**Who needs it and why**
- Test-lab teams in electronics plants measure fields and surfaces on products that are too large or too delicate to move.
- They need a three-axis linear positioner on wheels. It is pushed up to the object, held still, and steps a probe, camera or antenna through a grid of points.
- They assemble and maintain it themselves with hand tools.

**Motion and load**
- Travel 1,000 mm in each of three directions, at 50 mm/s, in steps of 0.05 mm or finer.
- Payload 10 kg, on M6 holes at 25 mm pitch over 100 × 100 mm.
- The payload face reaches from 500 mm or lower to 1,250 mm or higher above the floor. The centre of its holes reaches at least 450 mm past the front of the base.
- The payload point sinks by at most 1 mm between the middle and either end of the cross travel.
- Axes square within 0.5 mm per metre after reassembly.

**Safety**
- No tipping at any position.
- Nothing sinks after a stop or power loss.

**Size and handling**
- Passes a door 1.5 m wide and 2.0 m high, and fits a lift 1.8 m deep.
- At most 130 kg; withstands a push of 200 N where it is held for moving.
- Room on the base for an instrument of 120 × 900 mm, 100 mm high.

**Surroundings**
- Indoors, 10 to 35 °C, with falling dust but no liquids.
- The lab's control cabinet supplies 48 V at 10 A and 24 V at 2 A. No mains on the machine, and all cables unplug.
- Drives and guides can be greased without taking the axes apart.

**Volume and cost**
- 20 a year.
- Parts and machining at most €9,000 each.

---

**What the one-metre cube asks**

The payload weighs 98 N, but its lever matters more. It must reach past the base and 1 m sideways, so the guides and beams see moments. Three cases govern: payload fully forward for tipping, payload at the end of the cross travel for twist, and loss of power on the vertical axis.

**A column that drives forward**

A portal around the object needs two base axes, two uprights and a crossbeam: five driven axes, and legs that must pass the object. A cantilever needs three, which the cost aim favours.

The fore-and-aft axis X lies on the trolley, the vertical axis Z stands on its carriage, and the cross axis Y hangs by its middle on Z. With X on top as a ram, the payload would hang more than 1,000 mm from the column. Here it stays 586 mm ahead of the Z carriage's face: 60 adapter, 64 module and 462 shelf.

At full forward travel, the trolley's estimated 58 kg, about 0.6 m behind the front caster contacts, gives 340 N m. Beam, shelf and payload overturn with about 100 N m.

**One module, used three times**

All axes share one covered module, 1,280 × 130 × 62 mm without its motor. Only X's front block, 12 mm thicker, Z's brake with its longer motor shaft, and the way each motor is turned differ. This gives 60 nearly alike a year instead of three sets of 20.

The lifted mass is estimated at 39 kg, or 383 N.
- A belt on a pulley of 100 mm per turn needs 383 × 0.1 / 2π = 6.1 N m, and a 200-step motor would move it 0.5 mm a step.
- A sliding screw of 5 mm lead, at about 0.4 efficiency, needs 0.76 N m plus 0.2 N m drag, which uses up the chosen motor's 1.0 N m.
- A rolled 20 × 5 ball screw needs 383 × 0.005 / (2π × 0.9) = 0.34 N m. After drag, 0.8 N m is available.

So each axis gets a NEMA 23 stepper in line with its screw, turning at 600 rpm. It gives 905 N at speed. X and Y only overcome friction and gentle acceleration, so they have more in hand. A full step is 5 / 200 = 0.025 mm. Servos would report lost steps but cost more.

A ball screw runs back under load. Z therefore has a 2 N m brake against 383 × 0.005 / 2π = 0.30 N m. Two angular-contact bearings at the motor end take the thrust, so the Z screw hangs in tension. The tail bearing floats.

Two 15 mm rails, 84 mm apart, carry four blocks. On X, the estimated moments are 110 N m forward and 85 N m sideways. With blocks 62 mm apart lengthwise, the worst one sees about 900 + 500 + 170 N, or 1.6 kN, against a dynamic rating near 7.8 kN.

**Stopping the beam from twisting**

The module body is an open channel and twists easily. A closed 134 × 60 mm extrusion, 1,170 mm long, backs Y. Its torsion constant is 4 × 7,205² / (262/5 + 110/3) = 2.3 million mm⁴, before holes. About 70 N m over 540 mm turns it 0.0006 rad, or 0.35 mm at the payload. Slit open, the same outer walls would have only about 12,000 mm⁴.

Z is backed by a 12 mm plate, 1,190 mm high, with two ribs that taper from 100 to 34 mm. They stand on an 18 mm foot. These pieces are aluminium: the back plate weighs 5 kg, and steel would make it almost 15 kg.

**Square again after every rebuild**

Each module sits on two 6 mm dowels, in a hole and a slot 1,100 mm apart. Foot, adapter and shelf back each locate on two carriage dowels 118 mm apart. The body's rail shoulders and dowel holes are cut in one clamping, so the rails lie true to the dowels.

**A low trolley with a straight spine**

The frame is 60 × 120 mm slotted profile laid flat, 760 × 1,380 mm overall. On edge it would raise the lowest payload face from 420 to 480 mm, close to the limit. A spine runs under X, six short rungs tie it to the sides, and 32 bought corner brackets join everything. A welded frame would need a fixture and machining afterwards.

Four braked casters, each rated for 100 kg, stand under 15 mm plates that also tie the corners. Even if the front two carried everything, with the shelf out to one side, the worst would see about (102 + 10) / 2 + 16 × 540 / 640 = 70 kg. A drilled plate of 140 × 1,000 mm takes the instrument.

**Processes for twenty rigs**

The module body, cover and side strips justify their own extrusion dies because three axes share them: the body alone uses about 76 m a year. The adapter needs a hollow die for only 23 m, the price of its closed section.

Plates and blocks are milled from 6061, and the bearing seats from C45 steel, without casting tools. Cable brackets and the connector box are laser-cut 2 mm sheet, with a few plain bends. The handle is one bent steel tube. Rails, screws, bearings, couplings, motors, sensors, chains and casters are bought.

**Cables that follow two axes**

One chain lies beside X and another stands beside Z. Y's cables pass through both, Z's through the first only. The 7 mm motor cable must be a type allowed to bend at five diameters, 35 mm, because the chains bend at 38 mm. Each 28 mm link then turns 2 × asin(14/38) = 43.2° of its allowed 43.5°, which leaves little room for error.

Seven looms plug into a box behind the frame, and five cabinet cables plug into its second row. The cabinet holds the drivers and the stop button.

**Building and greasing**

The frame is bolted up first, with its slot nuts inside. Each module is completed on the bench, except for its cover, which slides in last. X goes onto its bed plate, then foot and back plate, Z, adapter, Y and shelf follow. Chains open for finished looms. For greasing, four screws free each cover, which slides out over its motor.

**Check against the brief**

- Travel, speed, step: met by design; 1,000 mm between limit sensors, 50 mm/s, 0.025 mm. To keep the full travel clear of their trip points, the sensors must be set slightly outward in their slot, within the 5 mm left before the buffers.
- Payload: to be load-tested; the lift drive and the X guides hold 10 kg by the figures above.
- Holes: met, 5 × 5 M6 at 25 mm.
- Height: met, 420 to 1,420 mm.
- Forward reach: met, 537 mm past the frame, or about 515 mm past a caster pedal turned forward. The other 463 mm of X travel lies over the trolley, so an object on the floor gets only part of the cube.
- Sinking: to be tested. Adapter twist gives 0.35 mm; guide blocks, foot and trolley add an amount not worked out.
- Squareness: to be tested.
- Held still: not shown. The trolley stands on its braked casters alone, so rocking on an uneven floor and play in the locked casters must be measured as the axes move; if they show at the payload, it needs levelling feet.
- Tipping: safe by estimate, to be tested.
- Stop or power loss: brake torque is over six times the need; to be tested.
- Crushing: not yet safe, as each axis can push with 905 N at speed and about 1,470 N when slow, fingers fit the gaps beside the covers, and the lowered beam leaves only 115 - 100 = 15 mm above an instrument. Before release, the machine needs a safeguard that halts all axes when someone comes within reach. Still to be worked out are which sensors cover every side, how far off they must trip for the axes to stop in time, and how they cut the drives.
- Door and lift: met, 1,356 mm wide and 1,672 mm high; about 1,615 mm long with the column back and a pedal forward.
- Mass: met by estimate, 102 kg; to be weighed. The heavier masses taken for tipping and lifting belong to a total of 117 kg, which also passes.
- Push: met by estimate, at 200 N 73 MPa in the handle tube and 50 MPa where its pegs bear on the frame's web, against yields of 235 and about 170 MPa. The grip is low, 751 mm above the floor.
- Instrument room: met, with about 115 mm below the beam at its lowest.
- Dust: to be tested. A gap of about 16 mm stays open along each side of every cover, and one of Y's faces up; wipers and sealed bearings must do the rest. The tail bearings are still listed as plain 6002 and must be ordered sealed.
- Supply: sensors and brake take 0.5 A at 24 V. The 48 V draw is to be tested. No mains; all cables unplug.
- Greasing: rails and screws are open to reach with the cover off; access to the guide blocks under the carriage is to be tested.
- Hand tools: keys and spanners do for the screws and nuts; how a lab fits the pressed bearings and dowels is still to be worked out.
- Temperature: to be tested.
- Cost: not costed.

Three trade-offs remain. Without encoders, a lost step goes unseen until the next homing. Casters must be braked before a scan, or the trolley can roll back as the column moves. The rails are ordered with their 1,080 mm row of holes held to ±0.3 mm overall, because the body's threads use the rest of the clearance. The model still lacks the safeguard against crushing.

design.py (build123d, millimetres) builds the pieces and their assembly, and ends with product, the parts list, where each made piece names the folder of its shop programs. Part 1 of 3:

FILE: design.py
"""Three-axis linear module gantry: three covered ball-screw modules stacked on a castered T-slot trolley."""

import math
from collections import namedtuple

from build123d import *


# ---------------------------------------------------------------- Holes and screws
PITCH = {3: 0.5, 4: 0.7, 5: 0.8, 6: 1, 10: 1.5, 12: 1.5}
CORE = {3: 2.5, 4: 3.3, 5: 4.2, 6: 5, 10: 8.5}
CLEARANCE = {3: 3.4, 4: 4.5, 5: 5.5, 6: 6.6, 10: 11}
COUNTERBORE = {3: 6, 4: 8, 5: 10, 6: 11}
CAP_HEAD = {3: (5.5, 2.5), 4: (7, 3), 5: (8.5, 4), 6: (10, 5), 10: (16, 8)}  # ISO 4762: head, key
BUTTON_HEAD = {3: (5.7, 2), 4: (7.6, 2.5), 6: (10.5, 4)}  # ISO 7380: head, key
SUNK_HEAD, COUNTERSINK = 2.24, 2.3  # ISO 10642: head and its seat, in diameters
RUN_OUT = 3  # pitches drilled beyond a blind thread
REAM_RUN_OUT = 1
REAM_STOCK = 0.1
DOWEL_PRESS = 0.02  # the piece that keeps a dowel is reamed so much under size
DOWEL_SLOT_L = 7  # a plate goes onto its two dowels with a reamed hole and a slot that points at it
DOWEL_SLIP = 0.03  # a block that goes onto two dowels with two round holes is reamed so much over size
PX, MX, PY, MY, PZ, MZ = (1, 0, 0), (-1, 0, 0), (0, 1, 0), (0, -1, 0), (0, 0, 1), (0, 0, -1)

# A pattern of like holes. face: the way that their face looks; sink: the depth of a counterbore.
# Kinds: plain, clear, counterbore, countersink, tap, tap through, ream, ream through.
Holes = namedtuple("Holes", "kind size face points depth sink", defaults=[0])


def both(size, middle=0):
    return [middle - size, middle + size]


def row(first, pitch, count):
    return [first + k * pitch for k in range(count)]


def grid(xs, ys, zs):
    xs, ys, zs = (v if isinstance(v, list) else [v] for v in (xs, ys, zs))
    return [(x, y, z) for x in xs for y in ys for z in zs]


# ---------------------------------------------------------------- Trolley
TROLLEY_W, TROLLEY_L, DECK = 760, 1380, 180
PROFILE_W, PROFILE_H, PROFILE_R = 120, 60, 3
PROFILE_WALL, PROFILE_WEB, PROFILE_BOSS, PROFILE_CORE = 2.2, 2, 13.5, 8.5
SLOT_AT = PROFILE_W / 4
SLOT_W, SLOT_LIP, SLOT_ROOM, SLOT_FLANK, SLOT_FLOOR, SLOT_DEPTH = 8.2, 2.5, 16.5, 5.5, 9.5, 9.5  # slot 8
SLOT_NUT_L, SLOT_BALL_D, SLOT_BALL_X = 16, 3.5, 5.5
CAP_T = 3
END_L = TROLLEY_W - 2 * CAP_T
SIDE_L = TROLLEY_L - 2 * PROFILE_W
SIDE_X = (TROLLEY_W - PROFILE_W) / 2
RUNG_L = SIDE_X - PROFILE_W
BAYS = 4
CROSS_Y = row(PROFILE_W / 2, (TROLLEY_L - PROFILE_W) / BAYS, BAYS + 1)
BRACKET_LEG, BRACKET_H, BRACKET_T, BRACKET_RIB, BRACKET_SCREW = 40, 54, 4, 3, 24
BRACKET_HOLES = [Holes("clear", 6, PY, grid(BRACKET_SCREW, BRACKET_T, 0), BRACKET_T),
                 Holes("clear", 6, PX, grid(BRACKET_T, BRACKET_SCREW, 0), BRACKET_T)]

# Handle sockets: a wide hole down to the lower wall, and a screw hole through that wall
SOCKET_D, SOCKET_DEPTH, SIDE_SOCKET_AT = 20, 36, 475
REAR_SOCKETS, SIDE_SOCKETS = ([Holes("plain", SOCKET_D, PZ, grid(both(at), 0, PROFILE_H / 2), SOCKET_DEPTH),
                               Holes("clear", 10, MZ, grid(both(at), 0, -PROFILE_H / 2), PROFILE_WALL)]
                              for at in (SIDE_X, SIDE_SOCKET_AT))
HANDLE_D, HANDLE_WALL, HANDLE_R, HANDLE_KNEE = 25, 2, 75, 415
HANDLE_LEAN, HANDLE_REACH = 60, 300
SPIGOT_D, SPIGOT_L, SPIGOT_COLLAR = 19.6, PROFILE_H - PROFILE_WALL, 6
SPIGOT_PLUG_D, SPIGOT_PLUG_L, SPIGOT_CHAMFER = 20.6, 25, 1
SPIGOT_THREAD = Holes("tap", 10, MZ, grid(0, 0, -SPIGOT_L), 24)
WASHER_T = 2

CASTER_PLATE_W, CASTER_PLATE_L, CASTER_PLATE_T = 112, 116, 15
CASTER_PLATE_LAP, CASTER_LAP_BOLT_Y = 42, 85  # the plate runs on under the side member and ties the corner
CASTER_H = DECK - PROFILE_H - CASTER_PLATE_T
WHEEL_D, WHEEL_W, CASTER_TRAIL = 75, 22, 24
CASTER_TOP, CASTER_T, CASTER_BOLTS, CASTER_RACE, CASTER_RACE_H = 72, 3, 27, 54, 14
CASTER_PLATE_SCREWS = Holes("counterbore", 6, MZ, grid(both(45), both(SLOT_AT), 0) + grid(both(SLOT_AT), CASTER_LAP_BOLT_Y, 0),
                            CASTER_PLATE_T, 7)
CASTER_PLATE_THREADS = Holes("tap through", 6, MZ, grid(both(CASTER_BOLTS), both(CASTER_BOLTS), 0), CASTER_PLATE_T)
CASTER_PLATE_WAY = Holes("plain", 24, PZ, grid(0, 0, CASTER_PLATE_T), CASTER_PLATE_T)  # clears the handle's screw
CASTER_SCREWS = Holes("clear", 6, MZ, grid(both(CASTER_BOLTS), both(CASTER_BOLTS), -CASTER_T), CASTER_T)

# Deck plate, bed plate and tray lie along their own x, which points to the rear
DECK_PLATE_L, DECK_PLATE_W, DECK_PLATE_T, DECK_PLATE_CORNER = 1000, 140, 10, 4
DECK_PLATE_Y, DECK_ROW, DECK_PITCH, DECK_END, DECK_END_PITCH = 162, 47, 50, 12, 23
DECK_PLATE_X = DECK_ROW - SIDE_X - SLOT_AT
DECK_STATIONS = row(DECK_PITCH, DECK_PITCH, DECK_PLATE_L // DECK_PITCH - 1)
DECK_ENDS, DECK_INNER = [DECK_END, DECK_PLATE_L - DECK_END], DECK_ROW - 2 * SLOT_AT
DECK_SCREWS = Holes("counterbore", 6, PZ, grid(DECK_STATIONS[::9], DECK_ROW, DECK_PLATE_T)
                    + grid(DECK_ENDS, DECK_INNER, DECK_PLATE_T), DECK_PLATE_T, 6)
DECK_THREADS = Holes("tap through", 6, PZ, [p for p in grid(DECK_STATIONS, both(DECK_ROW), DECK_PLATE_T)
                     + grid(DECK_ENDS, row(DECK_INNER - DECK_END_PITCH, DECK_END_PITCH, 3), DECK_PLATE_T)
                     if p not in DECK_SCREWS.points], DECK_PLATE_T)

# ---------------------------------------------------------------- Linear module
# x runs from the motor's face to the tail, z from the underside to the cover; the sensors are on +y
MODULE_L, MODULE_W, MODULE_H, TRAVEL = 1280, 130, 62, 1000
HALF = MODULE_W / 2
END_WALL, END_PLAY = 8, 0.2
TAIL_WALL = MODULE_L - END_WALL
BODY_START, BODY_END = END_WALL + END_PLAY, TAIL_WALL - END_PLAY
STROKE_START = 180  # the carriage's middle, where it trips the limit sensor at the motor's end
OVERTRAVEL = 5  # from a limit sensor to its buffers
ON_BUFFERS = [STROKE_START - OVERTRAVEL, STROKE_START + TRAVEL + OVERTRAVEL]
AXIS, FLOOR, CHANNEL = 29, 5, 31
LEDGE, SHOULDER_H, STRIP_SEAT, STRIP_STEP = 20, 2, 17.5, 52
SHOULDER_FROM, SHOULDER_TO = 100, 1250
SIDE_SLOT_Z, SIDE_SLOT_W, SIDE_SLOT_LIP, SIDE_SLOT_ROOM, SIDE_SLOT_DEPTH = 8.5, 3.4, 1.5, 6, 4.6  # for DIN 562 M3 nuts
LEAD_IN = 0.5

# EGR15U rails and EGH15CA blocks
RAIL_Y, RAIL_W, RAIL_H, RAIL_L, RAIL_PITCH, RAIL_END = 42, 15, 12.5, 1140, 60, 30
RAIL_START = STROKE_START + (TRAVEL - RAIL_L) / 2
RAIL_STATIONS = row(RAIL_END, RAIL_PITCH, (RAIL_L - 2 * RAIL_END) // RAIL_PITCH + 1)
RAIL_SCREWS = Holes("counterbore", 4, PZ, grid(RAIL_STATIONS, 0, RAIL_H), RAIL_H, 5.3)
BLOCK_L, BLOCK_STEEL_L, BLOCK_W, BLOCK_H, BLOCK_GAP, BLOCK_BOLTS, BLOCK_X = 57, 40, 34, 24, 4.5, 13, 31
BLOCK_THREADS = Holes("tap through", 4, PZ, grid(both(BLOCK_BOLTS), both(BLOCK_BOLTS), BLOCK_H), 6)

# Side strips and cover
STRIP_TOP, STRIP_WALL, STRIP_LIP_W, STRIP_LIP_H, STRIP_PLAY = 40, 2.5, 4, 3, 0.3
GAP_SCREW_Y = 56.5
STRIP_STATIONS = row(220, 196, 6)
MOTOR_BLOCK_STATIONS, TAIL_BLOCK_STATIONS = [14, 26], [MODULE_L - 15]
STRIP_HOLES = {side: Holes("clear", 4, PZ, grid(STRIP_STATIONS, side * GAP_SCREW_Y, LEDGE), LEDGE - STRIP_SEAT) for side in (1, -1)}
STRIP_SCREWS = STRIP_HOLES[1]._replace(points=grid(STRIP_STATIONS, both(GAP_SCREW_Y), LEDGE))
COVER_HALF, COVER_CROWN, COVER_EDGE, COVER_LIP_Z, COVER_T, COVER_LIP_T = 51.5, 32, 56.5, 52.5, 3, 2.5
COVER_SEAT, COVER_L = MODULE_H - COVER_T, TAIL_WALL - STRIP_PLAY  # it slides out over the motor
COVER_SCREW_Y = 22
COVER_SCREWS = Holes("clear", 4, PZ, grid([MOTOR_BLOCK_STATIONS[1], *TAIL_BLOCK_STATIONS], both(COVER_SCREW_Y), MODULE_H), COVER_T)

# SFU2005 ball screw with machined ends, 7002 and 6002 bearings
SCREW_D, LEAD, JOURNAL_D, COUPLING_SEAT_D = 20, 5, 15, 12
BEARING_D, BEARING_W, BEARING_SHOULDER_D = 32, 9, 27
SCREW_START, THREAD_START, THREAD_END, THRUST_X, TAIL_BEARING_X, SCREW_END = 29, 39, 50, 53, 1259, 1272
SCREW_SHOULDER = THRUST_X + 2 * BEARING_W
JOURNAL_PRESS = 0.01  # m5
CIRCLIP_T, CIRCLIP_GROOVE_D = 1, 14.3  # DIN 471, 15
SPACER_D, SPACER_BORE, SPACER_L, SPACER_CHAMFER, LOCKNUT_L = 20, 15.1, 5, 0.3, 8
NUT_D, NUT_L, NUT_FLANGE_D, NUT_FLANGE_T, NUT_FLATS, NUT_CIRCLE = 36, 51, 58, 10, 44, 47
NUT_BOLTS = [(NUT_CIRCLE / 2 * math.cos(math.radians(a)), NUT_CIRCLE / 2 * math.sin(math.radians(a))) for a in (-45, 0, 45, 135, 180, 225)]
NUT_PLAY = 0.02  # g6 in the housing's H7 bore
NUT_SCREWS = Holes("clear", 6, MX, [(-NUT_FLANGE_T, y, z) for y, z in NUT_BOLTS], NUT_FLANGE_T)
COUPLING_X, COUPLING_D, COUPLING_L, COUPLING_HUB, COUPLING_SLIT = 9, 25, 30, 10, 1.5
COUPLING_SCREWS = Holes("counterbore", 3, PZ, grid([4, COUPLING_L - 4], 8.5, COUPLING_D / 2), COUPLING_D / 2, 8.5)
COUPLING_THREADS = Holes("tap through", 3, PZ, [(x, y, -COUPLING_SLIT / 2) for x, y, _ in COUPLING_SCREWS.points], 10)

# Bearing seat and retainer
SEAT_FROM, SEAT_TO, SEAT_HALF, SEAT_TOP, SEAT_CORNER = 51, 75, 51, 51, 1.5
SEAT_CROWN_HALF, SEAT_CROWN_H = 30, 5  # it backs the buffers
TONGUE_HALF, TONGUE_Z, TONGUE_R = 23, 7, 6.5
SEAT_MIDDLE, SEAT_BOLT_X, SEAT_BOLT_Y, SEAT_DOWEL_Y = (SEAT_FROM + SEAT_TO) / 2, 5.5, 43, 36
SEAT_SCREWS = Holes("counterbore", 5, PZ, grid(both(SEAT_BOLT_X, SEAT_MIDDLE), both(SEAT_BOLT_Y), SEAT_TOP), SEAT_TOP - LEDGE, 11)
SEAT_DOWELS = Holes("ream", 4 + DOWEL_SLIP, MZ, grid(SEAT_MIDDLE, both(SEAT_DOWEL_Y), LEDGE), 7)
RETAINER_W, RETAINER_T, RETAINER_CORNER, RETAINER_BOLTS, RETAINER_SPIGOT_D = 42, 4, 3, 15.5, 31.9
RETAINER_FACE = SEAT_FROM - 0.4  # it stands off the seat, so that its screws clamp the outer rings
RETAINER_SCREWS = Holes("clear", 4, MX, grid(RETAINER_FACE - RETAINER_T, both(RETAINER_BOLTS), both(RETAINER_BOLTS, AXIS)), RETAINER_T)
SEAT_THREADS = Holes("tap", 4, MX, grid(SEAT_FROM, both(RETAINER_BOLTS), both(RETAINER_BOLTS, AXIS)), 10)
BUFFER_D, BUFFER_L, BUFFER_Y, BUFFER_Z, BUFFER_STUD = 12, 8, 31, 49.5, 8  # a pair gives 4.5 in the hardest overrun; metal meets at 7
SEAT_BUFFERS = Holes("tap", 4, PX, grid(SEAT_TO, both(BUFFER_Y), BUFFER_Z), 10)

# NEMA 23 stepper motor, and its brake on the upright
MOTOR_W, MOTOR_L, MOTOR_FLANGE_T, MOTOR_FRONT_L, MOTOR_REAR_L = 56.4, 76, 5, 11, 12
MOTOR_BOLTS, PILOT_D, PILOT_DEPTH, SHAFT_D, SHAFT_L = 47.14 / 2, 38.1, 2.5, 8, 21
ROTOR_D, MOTOR_OUTLET, MOTOR_PLUG = 38, (-70, -31, 0), (10, 7, 12)
MOTOR_SCREWS = Holes("clear", 4, MX, grid(-MOTOR_FLANGE_T, both(MOTOR_BOLTS), both(MOTOR_BOLTS)), MOTOR_FLANGE_T)
BRAKE_L, BRAKE_BOLTS, BRAKE_DISC_D, BRAKE_DISC_T, BRAKE_PLATE, SHAFT_FLAT = 38, 18, 40, 5, 4, 3.5
BRAKE_SCREWS = Holes("counterbore", 3, MX, grid(-MOTOR_L - BRAKE_L, both(BRAKE_BOLTS), both(BRAKE_BOLTS)), BRAKE_L, 4)
BRAKE_THREADS = Holes("tap", 3, MX, grid(-MOTOR_L, both(BRAKE_BOLTS), both(BRAKE_BOLTS)), 8)

# End blocks: a wall over the body's end, and cheeks that stand on a milled pad and carry the cover.
# Two dowels put each on the screw's axis; their holes in the body are made in one clamping with the bearing seat's and the rail shoulders.
PAD, PAD_PLAY, CHEEK_HALF, CHEEK_EDGE, CHEEK_CROWN, WELL_FLOOR, PAD_DOWEL_Y = 17, 1, 46, 53, 29, 39, 35.5
CHEEK_SIDE = 42
MOTOR_BLOCK_L, COUPLING_BAY, SHAFT_HOLE_D = 32, 35, 26
MOTOR_BLOCK_WELLS, TAIL_BLOCK_WELLS = (Holes("plain", COUNTERBORE[4], PZ, grid(xs, both(GAP_SCREW_Y), CHEEK_EDGE), CHEEK_EDGE - WELL_FLOOR)
                                       for xs in (MOTOR_BLOCK_STATIONS, TAIL_BLOCK_STATIONS))
MOTOR_BLOCK_SCREWS, TAIL_BLOCK_SCREWS = (Holes("clear", 4, PZ, grid(xs, both(GAP_SCREW_Y), WELL_FLOOR), WELL_FLOOR - PAD)
                                         for xs in (MOTOR_BLOCK_STATIONS, TAIL_BLOCK_STATIONS))
MOTOR_BLOCK_COVER = Holes("tap", 4, PZ, grid(MOTOR_BLOCK_STATIONS[1], both(COVER_SCREW_Y), COVER_SEAT), 9)
MOTOR_BLOCK_DOWELS, TAIL_BLOCK_DOWELS = (Holes("ream", 4 + DOWEL_SLIP, MZ, grid(sum(xs) / len(xs), both(PAD_DOWEL_Y), PAD), 8)
                                         for xs in (MOTOR_BLOCK_STATIONS, TAIL_BLOCK_STATIONS))
STOP_BOLT_Y = 44  # two more screws under the cover hold the tail block against a blow on its buffers
STOP_WELLS = Holes("plain", COUNTERBORE[5], PZ, grid(TAIL_BLOCK_STATIONS, both(STOP_BOLT_Y), COVER_SEAT), COVER_SEAT - WELL_FLOOR)
STOP_SCREWS = Holes("clear", 5, PZ, grid(TAIL_BLOCK_STATIONS, both(STOP_BOLT_Y), WELL_FLOOR), WELL_FLOOR - PAD)
MOTOR_THREADS = Holes("tap", 4, MX, grid(0, both(MOTOR_BOLTS), both(MOTOR_BOLTS, AXIS)), 10)
TAIL_FACE, TAIL_RECESS_DEPTH, TAIL_FLOAT = MODULE_L - 22, 16, 0.8
TAIL_BORE_DEPTH = TAIL_BEARING_X + BEARING_W + TAIL_FLOAT - TAIL_FACE
STRIP_FROM, STRIP_TO = MOTOR_BLOCK_L + STRIP_PLAY, TAIL_FACE - STRIP_PLAY
TAIL_BLOCK_COVER = Holes("tap", 4, PZ, grid(TAIL_BLOCK_STATIONS, both(COVER_SCREW_Y), COVER_SEAT), 9)
TAIL_BUFFERS = Holes("tap", 4, MX, grid(TAIL_FACE, both(BUFFER_Y), BUFFER_Z), 10)
NOSE, NOSE_BEVEL, NOSE_BEVEL_L = 12, 20, 18  # the base module's front block is thicker, and bevelled on top
NOTCH_W, NOTCH_DEPTH, NOTCH_L, NOTCH_Z, NOTCH_Y = 2, 1.5, 9, 30, 40

# Carriage and nut housing, about the carriage's middle
CARRIAGE_L, CARRIAGE_TOP, CARRIAGE_LEDGE = 130, 64, 53
CARRIAGE_BASE = LEDGE + BLOCK_H
CARRIAGE_NECK, CARRIAGE_HUMP, HUMP_HALF = 51, 57, 34.5
DATUM_Y, DATUM_H = -RAIL_Y - BLOCK_W / 2, 3  # the shoulder that lies against one rail's blocks
HORN_TIP, HORN_R = SEAT_TO + BUFFER_L - ON_BUFFERS[0], 6.5  # two horns reach past the ball nut to the buffers
MOUNT_X, MOUNT_Y = both(35) + both(58), 59
HOUSING_FACE, HOUSING_L, HOUSING_W, HOUSING_PLAY = -77, 56, 46, 0.2
HOUSING_EARS, HOUSING_EAR_H, HOUSING_EAR_ROOT, HOUSING_EAR_R = 16.5, 10, 22, 10.5
GLIDE_L, GLIDE_W, GLIDE_T = 120, 20, 1  # the strip on the carriage that bears a sagging cover
GLIDE_TAPE_T = 0.6  # its elastic bond lets the nylon swell and grow on the aluminium
HOUSING_TOP = AXIS + NUT_FLATS / 2
HOUSING_BOLT_X, HOUSING_DOWEL_X, HOUSING_BOLT_Y = [-54, -28], -41, 19
HOUSING_NUT_THREADS = Holes("tap", 6, MX, [(HOUSING_FACE, y, AXIS + z) for y, z in NUT_BOLTS], 11.5)
HOUSING_THREADS = Holes("tap", 4, PZ, grid(HOUSING_BOLT_X, both(HOUSING_BOLT_Y), HOUSING_TOP), 11.5)
HOUSING_DOWELS = Holes("ream", 4 - DOWEL_PRESS, PZ, grid(HOUSING_DOWEL_X, both(HOUSING_BOLT_Y), HOUSING_TOP), 7)
CARRIAGE_UNDER = CARRIAGE_BASE - DATUM_H
CARRIAGE_T = CARRIAGE_TOP - CARRIAGE_UNDER
CARRIAGE_THREADS = Holes("tap through", 6, MZ, grid(MOUNT_X, both(MOUNT_Y), CARRIAGE_UNDER), CARRIAGE_T)
CARRIAGE_DOWELS = Holes("ream", 5 - DOWEL_PRESS, PZ, grid(0, both(MOUNT_Y), CARRIAGE_TOP), 9)
CARRIAGE_BLOCK_SCREWS = Holes("counterbore", 4, PZ, grid(both(BLOCK_X - BLOCK_BOLTS) + both(BLOCK_X + BLOCK_BOLTS),
                              both(RAIL_Y - BLOCK_BOLTS) + both(RAIL_Y + BLOCK_BOLTS), CARRIAGE_TOP), CARRIAGE_TOP - CARRIAGE_BASE, 16.5)
CARRIAGE_NUT_SCREWS = Holes("countersink", 4, PZ, grid(HOUSING_BOLT_X, both(HOUSING_BOLT_Y), CARRIAGE_HUMP), CARRIAGE_HUMP - HOUSING_TOP)
CARRIAGE_NUT_DOWELS = Holes("ream through", 4 + DOWEL_SLIP, MZ, grid(HOUSING_DOWEL_X, both(HOUSING_BOLT_Y), HOUSING_TOP), CARRIAGE_HUMP - HOUSING_TOP)

# Two limit sensors, a home sensor between them, and the flag
FLAG_L, FLAG_T, FLAG_OFFSET, FLAG_TOP, FLAG_KNEE, FLAG_TIP, FLAG_BOLT_X, FLAG_BOLT_Z = 60, 1.5, 7.75, 62, 45, 18, [-27, -11], 56
FLAG_FROM = -CARRIAGE_L / 2
FLAG_LINE = [(HALF + FLAG_T / 2 + out, z) for out, z in ((0, FLAG_TOP), (0, FLAG_KNEE), (FLAG_OFFSET, FLAG_KNEE), (FLAG_OFFSET, FLAG_TIP))]
FLAG_SCREWS = Holes("clear", 3, PY, grid(FLAG_BOLT_X, HALF + FLAG_T, FLAG_BOLT_Z), FLAG_T)
CARRIAGE_FLAG_THREADS = Holes("tap", 3, PY, grid(FLAG_BOLT_X, HALF, FLAG_BOLT_Z), 6.5)
SENSOR_STATIONS = row(STROKE_START + FLAG_FROM, (TRAVEL + FLAG_L) / 2, 3)
SENSOR_W, SENSOR_T, SENSOR_H, SENSOR_FLANGE, SENSOR_FLANGE_H, SENSOR_FLANGE_T, SENSOR_BOLT_X = 15, 7, 22, 26, 8, 3, 9.5
SENSOR_SCREWS = Holes("clear", 3, PY, grid(both(SENSOR_BOLT_X), SENSOR_FLANGE_T, 0), SENSOR_FLANGE_T)
SENSOR_BRACKET_L, SENSOR_BRACKET_W, SENSOR_BRACKET_H, SENSOR_BRACKET_T = 44, 21, 14, 1
SENSOR_BRACKET_HOLES = Holes("clear", 3, PY, grid(both(SENSOR_BOLT_X), SENSOR_BRACKET_T, SIDE_SLOT_Z), SENSOR_BRACKET_T)
LEAD_CLIP_X, LEAD_CLIP_W, LEAD_CLIP_WALL, LEAD_LANE, LEAD_Z = [400, 900], 8, 0.8, 3.2, 2.7
LEAD_CLIP_SCREW = Holes("clear", 3, PY, grid(0, 2, SIDE_SLOT_Z), 2)
HUB_L, HUB_W, HUB_T, HUB_PORTS, HUB_PLUG_L, HUB_BOSS_L = 40, 42, 14, row(-13, 13, 3), 22, 8  # sensor distributor
HUB_SCREWS = Holes("counterbore", 4, PZ, grid(both(11), 0, HUB_T), HUB_T, 6)

# Holes of the module's body
FLOOR_STATIONS, FLOOR_BOLT_Y = row(106, 220, 6), 19
BODY_FLOOR_SCREWS = Holes("countersink", 5, PZ, grid(FLOOR_STATIONS, both(FLOOR_BOLT_Y), FLOOR), FLOOR)
BODY_RAIL_THREADS = Holes("tap through", 4, PZ, grid([RAIL_START + x for x in RAIL_STATIONS], both(RAIL_Y), LEDGE), LEDGE - SLOT_DEPTH)
RAIL_THREAD_POSITION = 0.2  # their zone over the whole row
BODY_SEAT_THREADS = Holes("tap through", 5, PZ, grid(both(SEAT_BOLT_X, SEAT_MIDDLE), both(SEAT_BOLT_Y), LEDGE), LEDGE - SLOT_DEPTH)
BODY_STRIP_THREADS = Holes("tap", 4, PZ, grid(STRIP_STATIONS, both(GAP_SCREW_Y), STRIP_SEAT), 10)
BODY_PAD_THREADS = Holes("tap", 4, PZ, grid(MOTOR_BLOCK_STATIONS + TAIL_BLOCK_STATIONS, both(GAP_SCREW_Y), PAD), 10)
BODY_STOP_THREADS = Holes("tap through", 5, PZ, grid(TAIL_BLOCK_STATIONS, both(STOP_BOLT_Y), PAD), PAD - SLOT_DEPTH)
BODY_DOWELS = Holes("ream", 4 - DOWEL_PRESS, PZ, grid(SEAT_MIDDLE, both(SEAT_DOWEL_Y), LEDGE), 6)
BODY_PAD_DOWELS = Holes("ream", 4 - DOWEL_PRESS, PZ, MOTOR_BLOCK_DOWELS.points + TAIL_BLOCK_DOWELS.points, 5)
# A hole and a short slot on the centre line take two dowels of what carries the module, and so set its axis square
LOCATOR_D, LOCATOR_DEPTH, LOCATOR_SLOT_L, LOCATOR_X = 6, 5, 10, [FLOOR_STATIONS[0], FLOOR_STATIONS[-1]]
BODY_LOCATOR = Holes("ream through", LOCATOR_D, PZ, grid(LOCATOR_X[0], 0, FLOOR), FLOOR)

# ---------------------------------------------------------------- The stack
CARRIAGE_AT = {"X": 226, "Z": 672, "Y": 673}  # each carriage's middle from its motor's face, as drawn
BED_Y, BED_L, BED_T = 4, MODULE_L + NOSE, 15
BED_STATIONS, BED_BAR, BED_WINDOW_W, WINDOW_R = sorted(BED_L - x for x in FLOOR_STATIONS), 36, 92, 8
BED_SCREWS = Holes("counterbore", 6, PZ, grid(BED_STATIONS, both(SLOT_AT), BED_T), BED_T, 7)
BED_THREADS = Holes("tap through", 5, PZ, grid(BED_STATIONS, both(FLOOR_BOLT_Y), BED_T), BED_T)
BED_LOCATORS = Holes("ream", LOCATOR_D - DOWEL_PRESS, PZ, grid([BED_L - x for x in LOCATOR_X], 0, BED_T), LOCATOR_DEPTH)

# Foot, adapter and shelf back lie on a carriage: x along its stroke, z away from it
PLATE_L, PLATE_W = 140, 134
FOOT_T, FOOT_REAR, FOOT_CORNER = 18, 112, 3
BACK_X, BACK_T, BACK_H = -3, 12, 1190  # the back plate and its ribs brace the upright over its whole stroke
RIB_Y, RIB_T, RIB_H, RIB_FOOT, RIB_HEEL, RIB_TIP = 22, 12, 1170, 100, 130, 34
BACK_BOLT_Y, BACK_DOWEL_Y, RIB_BOLT_X, RIB_BOLT_Z = both(15) + both(45), both(30), [-30, -95], row(40, 185, 7)
UPRIGHT_H = MODULE_L + 1  # the module hangs on its dowels, clear of the foot
BACK_FRONT, BACK_REAR = BACK_X + BACK_T / 2, BACK_X - BACK_T / 2
RIB_WAY_X, RIB_WAY_Z = -62, 24  # cable way
UPRIGHT_HUB_Z = 85
PULL_BOLT_X, PULL_BOLT_Z = [20, 46.5], 11
FOOT_SCREWS = Holes("counterbore", 6, PZ, grid(MOUNT_X, both(MOUNT_Y), FOOT_T), FOOT_T, 7)
PLATE_DOWEL = Holes("ream", 5, MZ, grid(0, -MOUNT_Y, 0), 8)  # in foot and shelf back
FOOT_UP_DOWEL = PLATE_DOWEL._replace(face=PZ, points=grid(BACK_X, BACK_DOWEL_Y[0], FOOT_T), depth=9)
FOOT_UP_SCREWS = Holes("counterbore", 6, MZ, grid(BACK_X, BACK_BOLT_Y, 0) + grid(RIB_BOLT_X, both(RIB_Y), 0), FOOT_T, 7)
FOOT_SIDE_THREADS = Holes("tap", 4, MY, grid(PULL_BOLT_X, -PLATE_W / 2, PULL_BOLT_Z), 10)
BACK_FOOT_THREADS = Holes("tap", 6, MZ, grid(BACK_X, BACK_BOLT_Y, 0), 16)
BACK_DOWELS = Holes("ream", 5 - DOWEL_PRESS, MZ, grid(BACK_X, BACK_DOWEL_Y, 0), 8)
BACK_RIB_SCREWS = Holes("counterbore", 6, PX, grid(BACK_FRONT, both(RIB_Y), RIB_BOLT_Z), BACK_T, 7)
BACK_MODULE_SCREWS = Holes("clear", 6, MX, grid(BACK_REAR, both(RAIL_Y), RIB_BOLT_Z), BACK_T)
BACK_LOCATORS = BED_LOCATORS._replace(face=PX, points=grid(BACK_FRONT, 0, [UPRIGHT_H - x for x in LOCATOR_X]))
RIB_FOOT_THREADS = Holes("tap", 6, MZ, grid(RIB_BOLT_X, 0, 0), 16)
RIB_BACK_THREADS = Holes("tap", 6, PX, grid(BACK_REAR, 0, RIB_BOLT_Z), 13)
RIB_WAY = Holes("plain", 20, PY, grid(RIB_WAY_X, RIB_T / 2, RIB_WAY_Z), RIB_T)
RIB_HUB_THREADS = Holes("tap through", 4, PY, grid(RIB_WAY_X, RIB_T / 2, [UPRIGHT_HUB_Z + p[0] for p in HUB_SCREWS.points]), RIB_T)
# The adapter is a closed extrusion that takes the cross module's twist over its whole stroke; two slanted webs keep its section square.
# Each screw bears on the inside of one wall, and is driven through a hole in the other.
ADAPTER_L, ADAPTER_T, ADAPTER_WALL, ADAPTER_WEB, ADAPTER_R = 1170, 60, 5, 3, 1
WEB_BACK, WEB_FRONT, ADAPTER_BOLT_Y = 5, 25, row(-560, 150, 4) + row(110, 150, 4)
BEAM_HUB_X, BEAM_CLIP_X, LIFT_BOLT_X = 320, row(130, 160, 3), -57
ADAPTER_SCREWS = Holes("clear", 6, PZ, grid(MOUNT_X, both(MOUNT_Y), ADAPTER_WALL), ADAPTER_WALL)
ADAPTER_MODULE_SCREWS = Holes("clear", 6, MZ, grid(both(RAIL_Y), ADAPTER_BOLT_Y, ADAPTER_T - ADAPTER_WALL), ADAPTER_WALL)
ADAPTER_FRONT_WAYS = Holes("plain", COUNTERBORE[6], PZ, grid(MOUNT_X, both(MOUNT_Y), ADAPTER_T), ADAPTER_WALL + ADAPTER_R)
ADAPTER_BACK_WAYS = ADAPTER_FRONT_WAYS._replace(face=MZ, points=grid(both(RAIL_Y), ADAPTER_BOLT_Y, 0))
ADAPTER_DOWEL = PLATE_DOWEL._replace(kind="ream through", depth=ADAPTER_WALL)
ADAPTER_LOCATORS = BED_LOCATORS._replace(kind="ream through", points=grid(0, [x - MODULE_L / 2 for x in LOCATOR_X], ADAPTER_T))
SHELF_BACK_T, SHELF_BACK_CORNER = 12, 5
SHELF_L, SHELF_T, SHELF_TOP, SHELF_CORNER = 520, 10, 42, 3
SHELF_UNDER, SHELF_TIP = SHELF_TOP - SHELF_T, SHELF_BACK_T + SHELF_L
GUSSET_X, GUSSET_T, GUSSET_L, GUSSET_HEEL, GUSSET_TIP = 46.5, 12, 370, 100, 34
GUSSET_BOLT_Y, GUSSET_BOLT_Z, SHELF_BOLT_X = [-40, 15], row(60, 145, 3), row(-60, 40, 4)
TOOL_PITCH, TOOL_Z = 25, SHELF_TIP - 70  # the payload's hole grid
SHELF_BACK_SCREWS = Holes("counterbore", 6, PZ, grid(MOUNT_X, both(MOUNT_Y), SHELF_BACK_T), SHELF_BACK_T, 6.5)
SHELF_BACK_GUSSET_SCREWS = Holes("counterbore", 6, MZ, grid(both(GUSSET_X), GUSSET_BOLT_Y, 0), SHELF_BACK_T, 7)
SHELF_BACK_SHELF_SCREWS = Holes("counterbore", 5, MZ, grid(SHELF_BOLT_X, SHELF_TOP - SHELF_T / 2, 0), SHELF_BACK_T, 6)
SHELF_EDGE_THREADS = Holes("tap", 5, MZ, grid(SHELF_BOLT_X, SHELF_TOP - SHELF_T / 2, SHELF_BACK_T), 16)
SHELF_SCREWS = Holes("countersink", 5, PY, grid(both(GUSSET_X), SHELF_TOP, GUSSET_BOLT_Z), SHELF_T)
SHELF_GRID = Holes("tap through", 6, PY, grid(row(-2 * TOOL_PITCH, TOOL_PITCH, 5), SHELF_TOP, row(TOOL_Z - 2 * TOOL_PITCH, TOOL_PITCH, 5)), SHELF_T)
GUSSET_BACK_THREADS = Holes("tap", 6, MZ, grid(0, GUSSET_BOLT_Y, SHELF_BACK_T), 17)
GUSSET_TOP_THREADS = Holes("tap", 5, PY, grid(0, SHELF_UNDER, GUSSET_BOLT_Z), 12)

COLUMN_Y = BED_Y + BED_L - CARRIAGE_AT["X"]
FOOT_Z = DECK + BED_T + CARRIAGE_TOP
UPRIGHT_Y, UPRIGHT_TOP = COLUMN_Y - BACK_FRONT, FOOT_Z + FOOT_T + UPRIGHT_H
BEAM_Y, BEAM_Z = UPRIGHT_Y - CARRIAGE_TOP - ADAPTER_T, UPRIGHT_TOP - CARRIAGE_AT["Z"]

# ---------------------------------------------------------------- Cable chains and their sheet metal
SHEET_T = 2
LINK_PITCH, LINK_W, LINK_H, LINK_INNER_W, LINK_INNER_H, CHAIN_R = 28, 49, 23, 38, 18, 38
LINK_TURN = 43.5  # the most that one link turns on the next
LINK_BOLT = 10
LINK_SCREWS = Holes("clear", 4, PY, grid(LINK_PITCH / 2, -LINK_INNER_H / 2, both(LINK_BOLT)), (LINK_H - LINK_INNER_H) / 2)
X_CHAIN_X, X_CHAIN_FROM, X_CHAIN_TO, X_LINKS = -102, 584, 1044, 26
Z_CHAIN_X, Z_CHAIN_FROM, Z_CHAIN_TO, Z_LINKS = -112, 304, BEAM_Z + 75, 53
X_CHAIN_Z = DECK + SHEET_T + LINK_H / 2

TRAY_Y, TRAY_L, TRAY_W, TRAY_X, TRAY_CORNER, TRAY_BOLT = 2, TROLLEY_L - 4, 76, -104, 2, 31.5
TRAY_STATIONS = [y - TRAY_Y for y in [CROSS_Y[0] + SLOT_AT] + [y - SLOT_AT for y in CROSS_Y]]
TRAY_SCREWS = Holes("clear", 4, PZ, grid(sorted(TRAY_STATIONS), both(TRAY_BOLT), SHEET_T), SHEET_T)
TRAY_CHAIN_HOLES = Holes("clear", 4, PZ, grid(X_CHAIN_FROM - LINK_PITCH / 2 - TRAY_Y, both(LINK_BOLT, TRAY_X - X_CHAIN_X), SHEET_T), SHEET_T)

# A folded piece: the middle line of its section on a plane, drawn out along that plane's normal
Fold = namedtuple("Fold", "plane line width thickness holes")
FLAG = Fold(Plane.YZ.offset(FLAG_FROM), FLAG_LINE, FLAG_L, FLAG_T, [FLAG_SCREWS])
SENSOR_BRACKET = Fold(Plane.YZ.offset(-SENSOR_BRACKET_L / 2),
                      [(SENSOR_BRACKET_T / 2, SENSOR_BRACKET_H), (SENSOR_BRACKET_T / 2, SENSOR_BRACKET_T / 2), (SENSOR_BRACKET_W, SENSOR_BRACKET_T / 2)],
                      SENSOR_BRACKET_L, SENSOR_BRACKET_T, [SENSOR_BRACKET_HOLES])

# The bracket on the foot that pulls the base chain from above
PULL_Z = X_CHAIN_Z + 2 * CHAIN_R + LINK_H / 2 - FOOT_Z
PULL_Y = -PLATE_W / 2 - SHEET_T / 2
PULL_SCREWS = Holes("clear", 4, MY, grid(PULL_BOLT_X, PULL_Y - SHEET_T / 2, PULL_BOLT_Z), SHEET_T)
PULL_CHAIN_HOLES = Holes("clear", 4, PZ, grid(COLUMN_Y - X_CHAIN_TO + LINK_PITCH / 2, both(LINK_BOLT, X_CHAIN_X), PULL_Z + SHEET_T), SHEET_T)
PULL_BRACKET = Fold(Plane.YZ.offset(12), [(PULL_Y, 2), (PULL_Y, PULL_Z + SHEET_T / 2), (X_CHAIN_X - LINK_W / 2, PULL_Z + SHEET_T / 2)],
                    42, SHEET_T, [PULL_SCREWS, PULL_CHAIN_HOLES])

# The flat bracket on the adapter's back that lifts the upright chain
LIFT_FROM, LIFT_TO, LIFT_CORNER = BEAM_Z - Z_CHAIN_TO - LINK_PITCH + 4, LIFT_BOLT_X + 8, 2
LIFT_SCREWS = Holes("clear", 4, MZ, grid(LIFT_BOLT_X, both(LINK_BOLT, Z_CHAIN_X), -SHEET_T), SHEET_T)
LIFT_CHAIN_HOLES = Holes("clear", 4, PZ, grid(BEAM_Z - Z_CHAIN_TO - LINK_PITCH / 2, both(LINK_BOLT, Z_CHAIN_X), 0), SHEET_T)
ADAPTER_THREADS = Holes("tap through", 4, MZ, grid(LIFT_BOLT_X, both(LINK_BOLT, Z_CHAIN_X), 0) + grid(RAIL_Y, [x - MODULE_L / 2 for x in BEAM_CLIP_X], 0)
                        + grid(-RAIL_Y, [BEAM_HUB_X + p[0] - MODULE_L / 2 for p in HUB_SCREWS.points], 0), ADAPTER_WALL)
Z_CHAIN_Y = UPRIGHT_Y - CARRIAGE_TOP + SHEET_T + LINK_H / 2 + 2 * CHAIN_R

# The angle behind the upright's top, whose clip keeps the motor and brake leads behind the rising chain
STAY_FROM, STAY_L, STAY_Y, STAY_REACH, STAY_BOLT_X, STAY_CLIP_Z = 10, 40, -64, 72, [20, 40], -46
STAY_SCREWS = Holes("clear", 4, MZ, grid(STAY_BOLT_X, -RAIL_Y, -SHEET_T), SHEET_T)
STAY_CLIP_HOLE = Holes("clear", 4, MY, grid(STAY_BOLT_X[0], STAY_Y, STAY_CLIP_Z), SHEET_T)
LEAD_STAY = Fold(Plane.YZ.offset(STAY_FROM), [(12 - RAIL_Y, -SHEET_T / 2), (STAY_Y + SHEET_T / 2, -SHEET_T / 2), (STAY_Y + SHEET_T / 2, -STAY_REACH)],
                 STAY_L, SHEET_T, [STAY_SCREWS, STAY_CLIP_HOLE])

# The angle on the back plate's edge that backs the upright chain
GUIDE_FROM, GUIDE_L, GUIDE_BOLT_Z = 16, 640, row(70, 180, 4)
GUIDE_X, GUIDE_Y = COLUMN_Y - Z_CHAIN_Y - LINK_H / 2 - SHEET_T / 2, -HALF - SHEET_T / 2
GUIDE_CLIP_Y, GUIDE_CLIP_Z = -80, row(150, 240, 3)
GUIDE_SCREWS = Holes("clear", 4, MY, grid(BACK_X, GUIDE_Y - SHEET_T / 2, GUIDE_BOLT_Z), SHEET_T)
GUIDE_CHAIN_HOLES = Holes("clear", 4, MX, grid(GUIDE_X - SHEET_T / 2, both(LINK_BOLT, Z_CHAIN_X), Z_CHAIN_FROM + LINK_PITCH / 2 - FOOT_Z - FOOT_T), SHEET_T)
GUIDE_CLIP_HOLES = Holes("clear", 4, PX, grid(GUIDE_X + SHEET_T / 2, GUIDE_CLIP_Y, GUIDE_CLIP_Z), SHEET_T)
BACK_GUIDE_THREADS = Holes("tap", 4, MY, grid(BACK_X, -HALF, GUIDE_BOLT_Z), 10)
CHAIN_GUIDE = Fold(Plane.XY.offset(GUIDE_FROM), [(BACK_FRONT, GUIDE_Y), (GUIDE_X, GUIDE_Y), (GUIDE_X, Z_CHAIN_X - LINK_W / 2)],
                   GUIDE_L, SHEET_T, [GUIDE_SCREWS, GUIDE_CHAIN_HOLES, GUIDE_CLIP_HOLES])
CLIP_W, CLIP_T, CLIP_REACH, CLIP_ROOM = 10, 2, 15, (13, 7.4)
CLIP_SADDLE = 3  # it holds the cables off the sheet and its cut edges
CLIP_LANE = CLIP_SADDLE + CLIP_ROOM[1] / 2
CLIP_SCREW = Holes("clear", 4, PZ, grid(0, 0, CLIP_T), CLIP_T)
PLUG_L, PLUG_W, PLUG_T = 44, 13, 11
CABLE_D = {"motor": 7, "sensors": 5, "brake": 5, "lead": 3, "loom": 6, "pigtail": 4}
LANES = row(-15, 7.5, 5)  # the cables lie side by side, each tied to a rung in both end links
LANE_X = {name: X_CHAIN_X + lane for name, lane in zip(["Z brake", "Z motor", "Y sensors", "Y motor", "Z sensors"], LANES)}
UPRIGHT_LANE_X = {name: Z_CHAIN_X + lane for name, lane in zip(["Y sensors", "Y motor"], LANES[2:])}
TIE_X, TIE_W, TIE_T, TIE_RUNG_W, TIE_RUNG_T, TIE_RUNG_TOP = 4.5, 2.5, 0.6, 3, 2, -5.5
BASE_HUB_X = 20

# ---------------------------------------------------------------- Connector box behind the rear member
BOX_X, BOX_W, BOX_H, BOX_D = -35, 222, 80, 72
# The machine's looms plug into the front row, the outlets; the cabinet's cables into the sockets of the rear row
LOOM_Y, SOCKET_Y, PILLAR_Z, PILLAR_X = 28, 58, -PROFILE_H / 2, [-88, 58]  # the pillars stand clear of the cables
LOOM_X = dict(zip([*LANE_X, "X sensors", "X motor"], row(-130, 28, 7)))
SOCKET_X = {"sensors": 8} | {name: x for name, x in LOOM_X.items() if "sensors" not in name}
LOOM_R = 25  # the bend above each plug
HEADER_X = {"Y sensors": -70, "Z sensors": -28, "X sensors": 42}
GX_SIZE, SOCKET_IN, SOCKET_OUT, PLUG_SEAT, PLUG_TOP = {"motor": 16, "brake": 16, "sensors": 12}, 14, 8, 2.5, 36
BOARD_X, BOARD_Z, BOARD_L, BOARD_W, BOARD_T, BOARD_CORNER, STANDOFF_L, STANDOFF_D = -14, -56, 148, 34, 1.6, 2, 8, 4.2
BOARD_SCREWS = Holes("plain", 3.2, PZ, grid(row(-69, 69, 3), both(12), BOARD_T), BOARD_T)
BOX_PILLARS = Holes("clear", 6, PY, grid(PILLAR_X, SHEET_T, PILLAR_Z), SHEET_T)
BOX_STANDOFFS = Holes("plain", STANDOFF_D, PY, [(BOARD_X + x, SHEET_T, BOARD_Z + y) for x, y, _ in BOARD_SCREWS.points], SHEET_T)
MOTOR_OUTLETS, BRAKE_OUTLET, TRUNK_OUTLETS = (Holes("plain", d + 0.3, PZ, [(x, LOOM_Y, 0) for name, x in LOOM_X.items() if name[2:] == kind], SHEET_T)
                                              for kind, d in GX_SIZE.items())  # GX16 and GX12
MOTOR_SOCKETS, BRAKE_SOCKET = (holes._replace(points=[(x, SOCKET_Y, z) for x, _, z in holes.points]) for holes in (MOTOR_OUTLETS, BRAKE_OUTLET))
SENSOR_SOCKET = Holes("plain", 20.3, PZ, grid(SOCKET_X["sensors"], SOCKET_Y, 0), SHEET_T)  # GX20
LAMP_X, LAMP_Y, LIGHT_PIPE_D, LIGHT_PIPE_L = 41, 11, 5, 62  # the supply lamp on the board
LID_WINDOW = Holes("plain", LIGHT_PIPE_D + 0.2, PY, grid(BOARD_X + LAMP_X, BOX_D + SHEET_T, BOARD_Z - LAMP_Y), SHEET_T)
LID_SCREWS = Holes("clear", 6, PY, grid(PILLAR_X, BOX_D + SHEET_T, PILLAR_Z), SHEET_T)
CONNECTOR_BOX = Fold(Plane.YZ.offset(BOX_X - BOX_W / 2),
                     [(BOX_D - 1, -SHEET_T / 2), (SHEET_T / 2, -SHEET_T / 2), (SHEET_T / 2, SHEET_T / 2 - BOX_H), (BOX_D - 1, SHEET_T / 2 - BOX_H)],
                     BOX_W, SHEET_T, [BOX_PILLARS, BOX_STANDOFFS, MOTOR_OUTLETS, BRAKE_OUTLET, TRUNK_OUTLETS, MOTOR_SOCKETS, BRAKE_SOCKET, SENSOR_SOCKET])
LID_LEFT, LID_RIGHT = both(BOX_W / 2 + 0.5 + SHEET_T / 2, BOX_X)
BOX_LID = Fold(Plane.XY.offset(-BOX_H),
                    [(LID_LEFT, 1), (LID_LEFT, BOX_D + SHEET_T / 2), (LID_RIGHT, BOX_D + SHEET_T / 2), (LID_RIGHT, 1)],
                    BOX_H, SHEET_T, [LID_SCREWS, LID_WINDOW])

PAYLOAD = 10
RUNNING_TORQUE, PULL_OUT_TORQUE, DRAG_TORQUE = 1.0, 1.5, 0.2  # N m: at full speed, at low speed, lost to preload and seals
EFFICIENCY, SPEED = 0.9, 50


# ================================================================ Features that many pieces share
ON_FLOOR, UNDER_FLOOR = (Align.CENTER, Align.CENTER, Align.MIN), (Align.CENTER, Align.CENTER, Align.MAX)


def mouths(holes):
    return [Plane(point, z_dir=holes.face).location for point in holes.points]


def cut_holes(*patterns):
    for holes in patterns:
        size, depth = holes.size, holes.depth
        with Locations(*mouths(holes)):
            if holes.kind == "counterbore":
                CounterBoreHole(CLEARANCE[size] / 2, COUNTERBORE[size] / 2, holes.sink, depth)
            elif holes.kind == "countersink":
                CounterSinkHole(CLEARANCE[size] / 2, COUNTERSINK * size / 2, depth, 90)
            else:
                Hole((CLEARANCE[size] if holes.kind == "clear" else size) / 2, depth)
            if holes.kind == "tap":
                Hole(CORE[size] / 2, depth + RUN_OUT * PITCH[size])
            if holes.kind == "ream":
                Hole(round(size - REAM_STOCK, 1) / 2, depth + REAM_RUN_OUT)


def dowel_slot(hole):
    """It lies across the plate's middle from its hole."""
    (x, y, z), = hole.points
    with BuildSketch(Plane.XY.offset(z)) as slot:
        with Locations((x, -y)):
            SlotOverall(DOWEL_SLOT_L, hole.size, rotation=90)
    return slot.sketch


def cut_hole_and_slot(*holes):
    cut_holes(*holes)
    for hole in holes:
        extrude(dowel_slot(hole), -hole.depth, hole.face, mode=Mode.SUBTRACT)


def cut_seat(point, face, diameter, depth):
    """A bore with its lead-in chamfer."""
    with Locations(Plane(point, z_dir=face)):
        Hole(diameter / 2, depth)
        Cone(diameter / 2, diameter / 2 + LEAD_IN, LEAD_IN, align=UNDER_FLOOR, mode=Mode.SUBTRACT)


def round_x(diameter, start, end, y=0, z=0, mode=Mode.ADD):
    with Locations(((start + end) / 2, y, z)):
        Cylinder(diameter / 2, abs(end - start), rotation=(0, 90, 0), mode=mode)


def symmetric(half):
    """A closed outline from its right half, given from the bottom up."""
    return half + [(-a, b) for a, b in reversed(half)]


def slot_outline(wall=0):
    """Slot 8 with its mouth at the origin, or with a wall the cup of metal round it."""
    mouth = [(SLOT_ROOM / 2 + wall, 0)] if wall else [(SLOT_W / 2, 0), (SLOT_W / 2, SLOT_LIP), (SLOT_ROOM / 2, SLOT_LIP)]
    return symmetric(mouth + [(SLOT_ROOM / 2 + wall, SLOT_FLANK + wall / 2), (SLOT_FLOOR / 2 + wall / 2, SLOT_DEPTH + wall)])


def folded(fold):
    """Sheet bent at an inner radius of one thickness."""
    with BuildPart() as part:
        with BuildSketch(fold.plane):
            with BuildLine():
                FilletPolyline(*fold.line, radius=1.5 * fold.thickness)
            trace(line_width=fold.thickness)
        extrude(amount=fold.width, dir=fold.plane.z_dir)
        cut_holes(*fold.holes)
    return part.part


def plate_outline(length, width, corner=0, middle=(0, 0)):
    with BuildSketch() as outline:
        with Locations(middle):
            Rectangle(length, width)
        if corner:
            chamfer(outline.vertices(), corner)
    return outline.sketch

# ================================================================ Trolley
def profile_section():
    slots = [Location((y, -side * PROFILE_H / 2), 90 - 90 * side) for y in both(SLOT_AT) for side in (1, -1)]
    slots += [Location((side * PROFILE_W / 2, 0), 90 * side) for side in (1, -1)]
    with BuildSketch() as section:
        RectangleRounded(PROFILE_W, PROFILE_H, PROFILE_R)
        RectangleRounded(PROFILE_W - 2 * PROFILE_WALL, PROFILE_H - 2 * PROFILE_WALL, 1, mode=Mode.SUBTRACT)
        Rectangle(PROFILE_W, PROFILE_WEB)
        with GridLocations(2 * SLOT_AT, 0, 2, 1):
            Rectangle(PROFILE_WEB, PROFILE_H)
            Circle(PROFILE_BOSS / 2)
            Circle(PROFILE_CORE / 2, mode=Mode.SUBTRACT)
        with Locations(*slots):
            Polygon(*slot_outline(PROFILE_WEB), align=None)
            Polygon(*slot_outline(), align=None, mode=Mode.SUBTRACT)
    return section.sketch


def member(length, sockets=()):
    with BuildPart() as part:
        extrude(Plane.YZ.offset(-length / 2) * profile_section(), length, PX)
        cut_holes(*sockets)
    return part.part


def make_front_member():
    return member(END_L)


def make_rear_member():
    return member(END_L, REAR_SOCKETS)


def make_side_member():
    return member(SIDE_L, SIDE_SOCKETS)


def make_spine():
    return member(SIDE_L)


def make_rung():
    return member(RUNG_L)


def caster_plate_outline():
    return plate_outline(CASTER_PLATE_W, CASTER_PLATE_L + CASTER_PLATE_LAP, 2, (0, CASTER_PLATE_LAP / 2))


def make_caster_plate():
    with BuildPart() as part:
        extrude(caster_plate_outline(), CASTER_PLATE_T)
        cut_holes(CASTER_PLATE_WAY, CASTER_PLATE_SCREWS, CASTER_PLATE_THREADS)
    return part.part


def deck_plate_outline():
    return plate_outline(DECK_PLATE_L, DECK_PLATE_W, DECK_PLATE_CORNER, (DECK_PLATE_L / 2, 0))


def make_deck_plate():
    with BuildPart() as part:
        extrude(deck_plate_outline(), DECK_PLATE_T)
        cut_holes(DECK_SCREWS, DECK_THREADS)
    return part.part


def bed_plate_outline():
    return plate_outline(BED_L, MODULE_W, 1, (BED_L / 2, 0))


def bed_windows():
    """They lie under the module, between the bars that it is screwed to"""
    pitch = BED_STATIONS[1] - BED_STATIONS[0]
    with BuildSketch() as windows:
        with Locations(*[(x + pitch / 2, 0) for x in BED_STATIONS[:-1]]):
            RectangleRounded(pitch - BED_BAR, BED_WINDOW_W, WINDOW_R)
    return windows.sketch


def make_bed_plate():
    with BuildPart() as part:
        extrude(bed_plate_outline(), BED_T)
        extrude(bed_windows(), BED_T, mode=Mode.SUBTRACT)
        cut_holes(BED_SCREWS, BED_THREADS, BED_LOCATORS)
    return part.part


def tray_outline():
    with BuildSketch() as outline:
        RectangleRounded(TRAY_L, TRAY_W, TRAY_CORNER, align=(Align.MIN, Align.CENTER))
    return outline.sketch


def make_chain_tray():
    with BuildPart() as part:
        extrude(tray_outline(), SHEET_T)
        cut_holes(TRAY_SCREWS, TRAY_CHAIN_HOLES)
    return part.part


def make_handle():
    lean = math.radians(HANDLE_LEAN)
    leg = [(0, 0), (0, HANDLE_KNEE), (HANDLE_REACH * math.sin(lean), HANDLE_KNEE + HANDLE_REACH * math.cos(lean))]
    with BuildPart() as part:
        with BuildLine() as path:
            FilletPolyline(*[(-SIDE_X, y, z) for y, z in leg], *[(SIDE_X, y, z) for y, z in reversed(leg)], radius=HANDLE_R)
        with BuildSketch():
            with Locations((-SIDE_X, 0)):
                Circle(HANDLE_D / 2)
                Circle(HANDLE_D / 2 - HANDLE_WALL, mode=Mode.SUBTRACT)
        sweep(path=path.wire())
    return part.part


def make_handle_spigot():
    with BuildPart() as part:
        with BuildSketch(Plane.XZ) as section:
            top = SPIGOT_COLLAR + SPIGOT_PLUG_L
            Polygon((0, -SPIGOT_L), (SPIGOT_D / 2, -SPIGOT_L), (SPIGOT_D / 2, 0), (HANDLE_D / 2, 0), (HANDLE_D / 2, SPIGOT_COLLAR),
                    (SPIGOT_PLUG_D / 2, SPIGOT_COLLAR), (SPIGOT_PLUG_D / 2, top), (0, top), align=None)
            levels = section.vertices().filter_by(lambda v: v.X > 0).group_by(Axis.Y)
            chamfer(levels[0] + levels[-1], SPIGOT_CHAMFER)
        revolve(axis=Axis.Z)
        cut_holes(SPIGOT_THREAD)
    return part.part


# ================================================================ Linear module
def body_section(stock=0):
    """stock: what the extrusion carries on its underside, rail seats and shoulders before they are milled."""
    shoulder = RAIL_Y - RAIL_W / 2 + stock
    side_slot = [(HALF, SIDE_SLOT_W / 2), (HALF - SIDE_SLOT_LIP, SIDE_SLOT_W / 2), (HALF - SIDE_SLOT_LIP, SIDE_SLOT_ROOM / 2),
                 (HALF - SIDE_SLOT_DEPTH, SIDE_SLOT_ROOM / 2)]
    with BuildSketch() as section:
        Polygon(*symmetric([(HALF, -stock), *[(y, SIDE_SLOT_Z - z) for y, z in side_slot], *[(y, SIDE_SLOT_Z + z) for y, z in reversed(side_slot)],
                            (HALF, STRIP_SEAT), (STRIP_STEP, STRIP_SEAT), (STRIP_STEP, LEDGE + stock), (shoulder, LEDGE + stock),
                            (shoulder, LEDGE + SHOULDER_H), (CHANNEL, LEDGE + SHOULDER_H), (CHANNEL, FLOOR)]), align=None)
        fillet(section.vertices().filter_by_position(Axis.Y, FLOOR, FLOOR), 2)
        with GridLocations(2 * RAIL_Y, 0, 2, 1):
            Polygon(*slot_outline(), align=None, mode=Mode.SUBTRACT)
            Rectangle(SLOT_W, 2 * SLOT_LIP, mode=Mode.SUBTRACT)
    return section.sketch


def locator_slot():
    with BuildSketch() as slot:
        with Locations((LOCATOR_X[1], 0)):
            SlotOverall(LOCATOR_SLOT_L, LOCATOR_D)
    return slot.sketch


def make_module_body():
    with BuildPart() as part:
        extrude(Plane.YZ.offset(BODY_START) * body_section(), BODY_END - BODY_START, PX)
        for level, until, again in ((LEDGE, SHOULDER_FROM, SHOULDER_TO), (PAD, MOTOR_BLOCK_L + PAD_PLAY, TAIL_FACE - PAD_PLAY)):
            with BuildSketch(Plane.XY.offset(level)):  # flats for the bearing seat, pads for the end blocks
                Rectangle(until, MODULE_W, align=(Align.MIN, Align.CENTER))
                with Locations((again, 0)):
                    Rectangle(MODULE_L - again, MODULE_W, align=(Align.MIN, Align.CENTER))
            extrude(amount=MODULE_H, mode=Mode.SUBTRACT)
        extrude(locator_slot(), FLOOR, mode=Mode.SUBTRACT)
        cut_holes(BODY_FLOOR_SCREWS, BODY_RAIL_THREADS, BODY_SEAT_THREADS, BODY_STRIP_THREADS, BODY_PAD_THREADS, BODY_STOP_THREADS,
                  BODY_DOWELS, BODY_PAD_DOWELS, BODY_LOCATOR)
    return part.part


def strip_section(side):
    foot, wall, lip = STRIP_STEP + STRIP_PLAY, HALF - STRIP_WALL, HALF - STRIP_LIP_W
    with BuildSketch() as section:
        Polygon((foot, STRIP_SEAT), (HALF, STRIP_SEAT), (HALF, STRIP_TOP), (lip, STRIP_TOP), (lip, STRIP_TOP - STRIP_LIP_H),
                (wall, STRIP_TOP - STRIP_LIP_H), (wall, LEDGE), (foot, LEDGE), align=None)
        fillet(section.vertices().group_by(Axis.Y)[-1], 1)
        if side < 0:
            mirror(about=Plane.YZ, mode=Mode.REPLACE)
    return section.sketch


def side_strip(side):
    with BuildPart() as part:
        extrude(Plane.YZ.offset(STRIP_FROM) * strip_section(side), STRIP_TO - STRIP_FROM, PX)
        cut_holes(STRIP_HOLES[side])
    return part.part


def make_right_strip():
    return side_strip(1)


def make_left_strip():
    return side_strip(-1)


def cover_section():
    inside = COVER_HALF - COVER_LIP_T
    with BuildSketch() as section:
        Polygon(*symmetric([(COVER_CROWN, COVER_SEAT), (inside, COVER_EDGE - COVER_LIP_T), (inside, COVER_LIP_Z), (COVER_HALF, COVER_LIP_Z),
                            (COVER_HALF, COVER_EDGE), (COVER_CROWN, MODULE_H)]), align=None)
        fillet(section.vertices().filter_by_position(Axis.Y, COVER_EDGE, COVER_EDGE), 2)
        fillet(section.vertices().group_by(Axis.Y)[-1], 30)
    return section.sketch


def make_cover():
    with BuildPart() as part:
        extrude(Plane.YZ * cover_section(), COVER_L, PX)
        cut_holes(COVER_SCREWS)
    return part.part


def wall_outline(under_cover=False):
    top = [(CHEEK_HALF, CHEEK_EDGE), (CHEEK_CROWN, COVER_SEAT)] if under_cover else [(COVER_HALF + 1, COVER_EDGE), (COVER_CROWN, MODULE_H)]
    with BuildSketch() as outline:
        Polygon(*symmetric([(HALF, 0), (HALF, CHEEK_SIDE), *top]), align=None)
        fillet(outline.vertices().group_by(Axis.Y)[0], 1)
    return outline.sketch
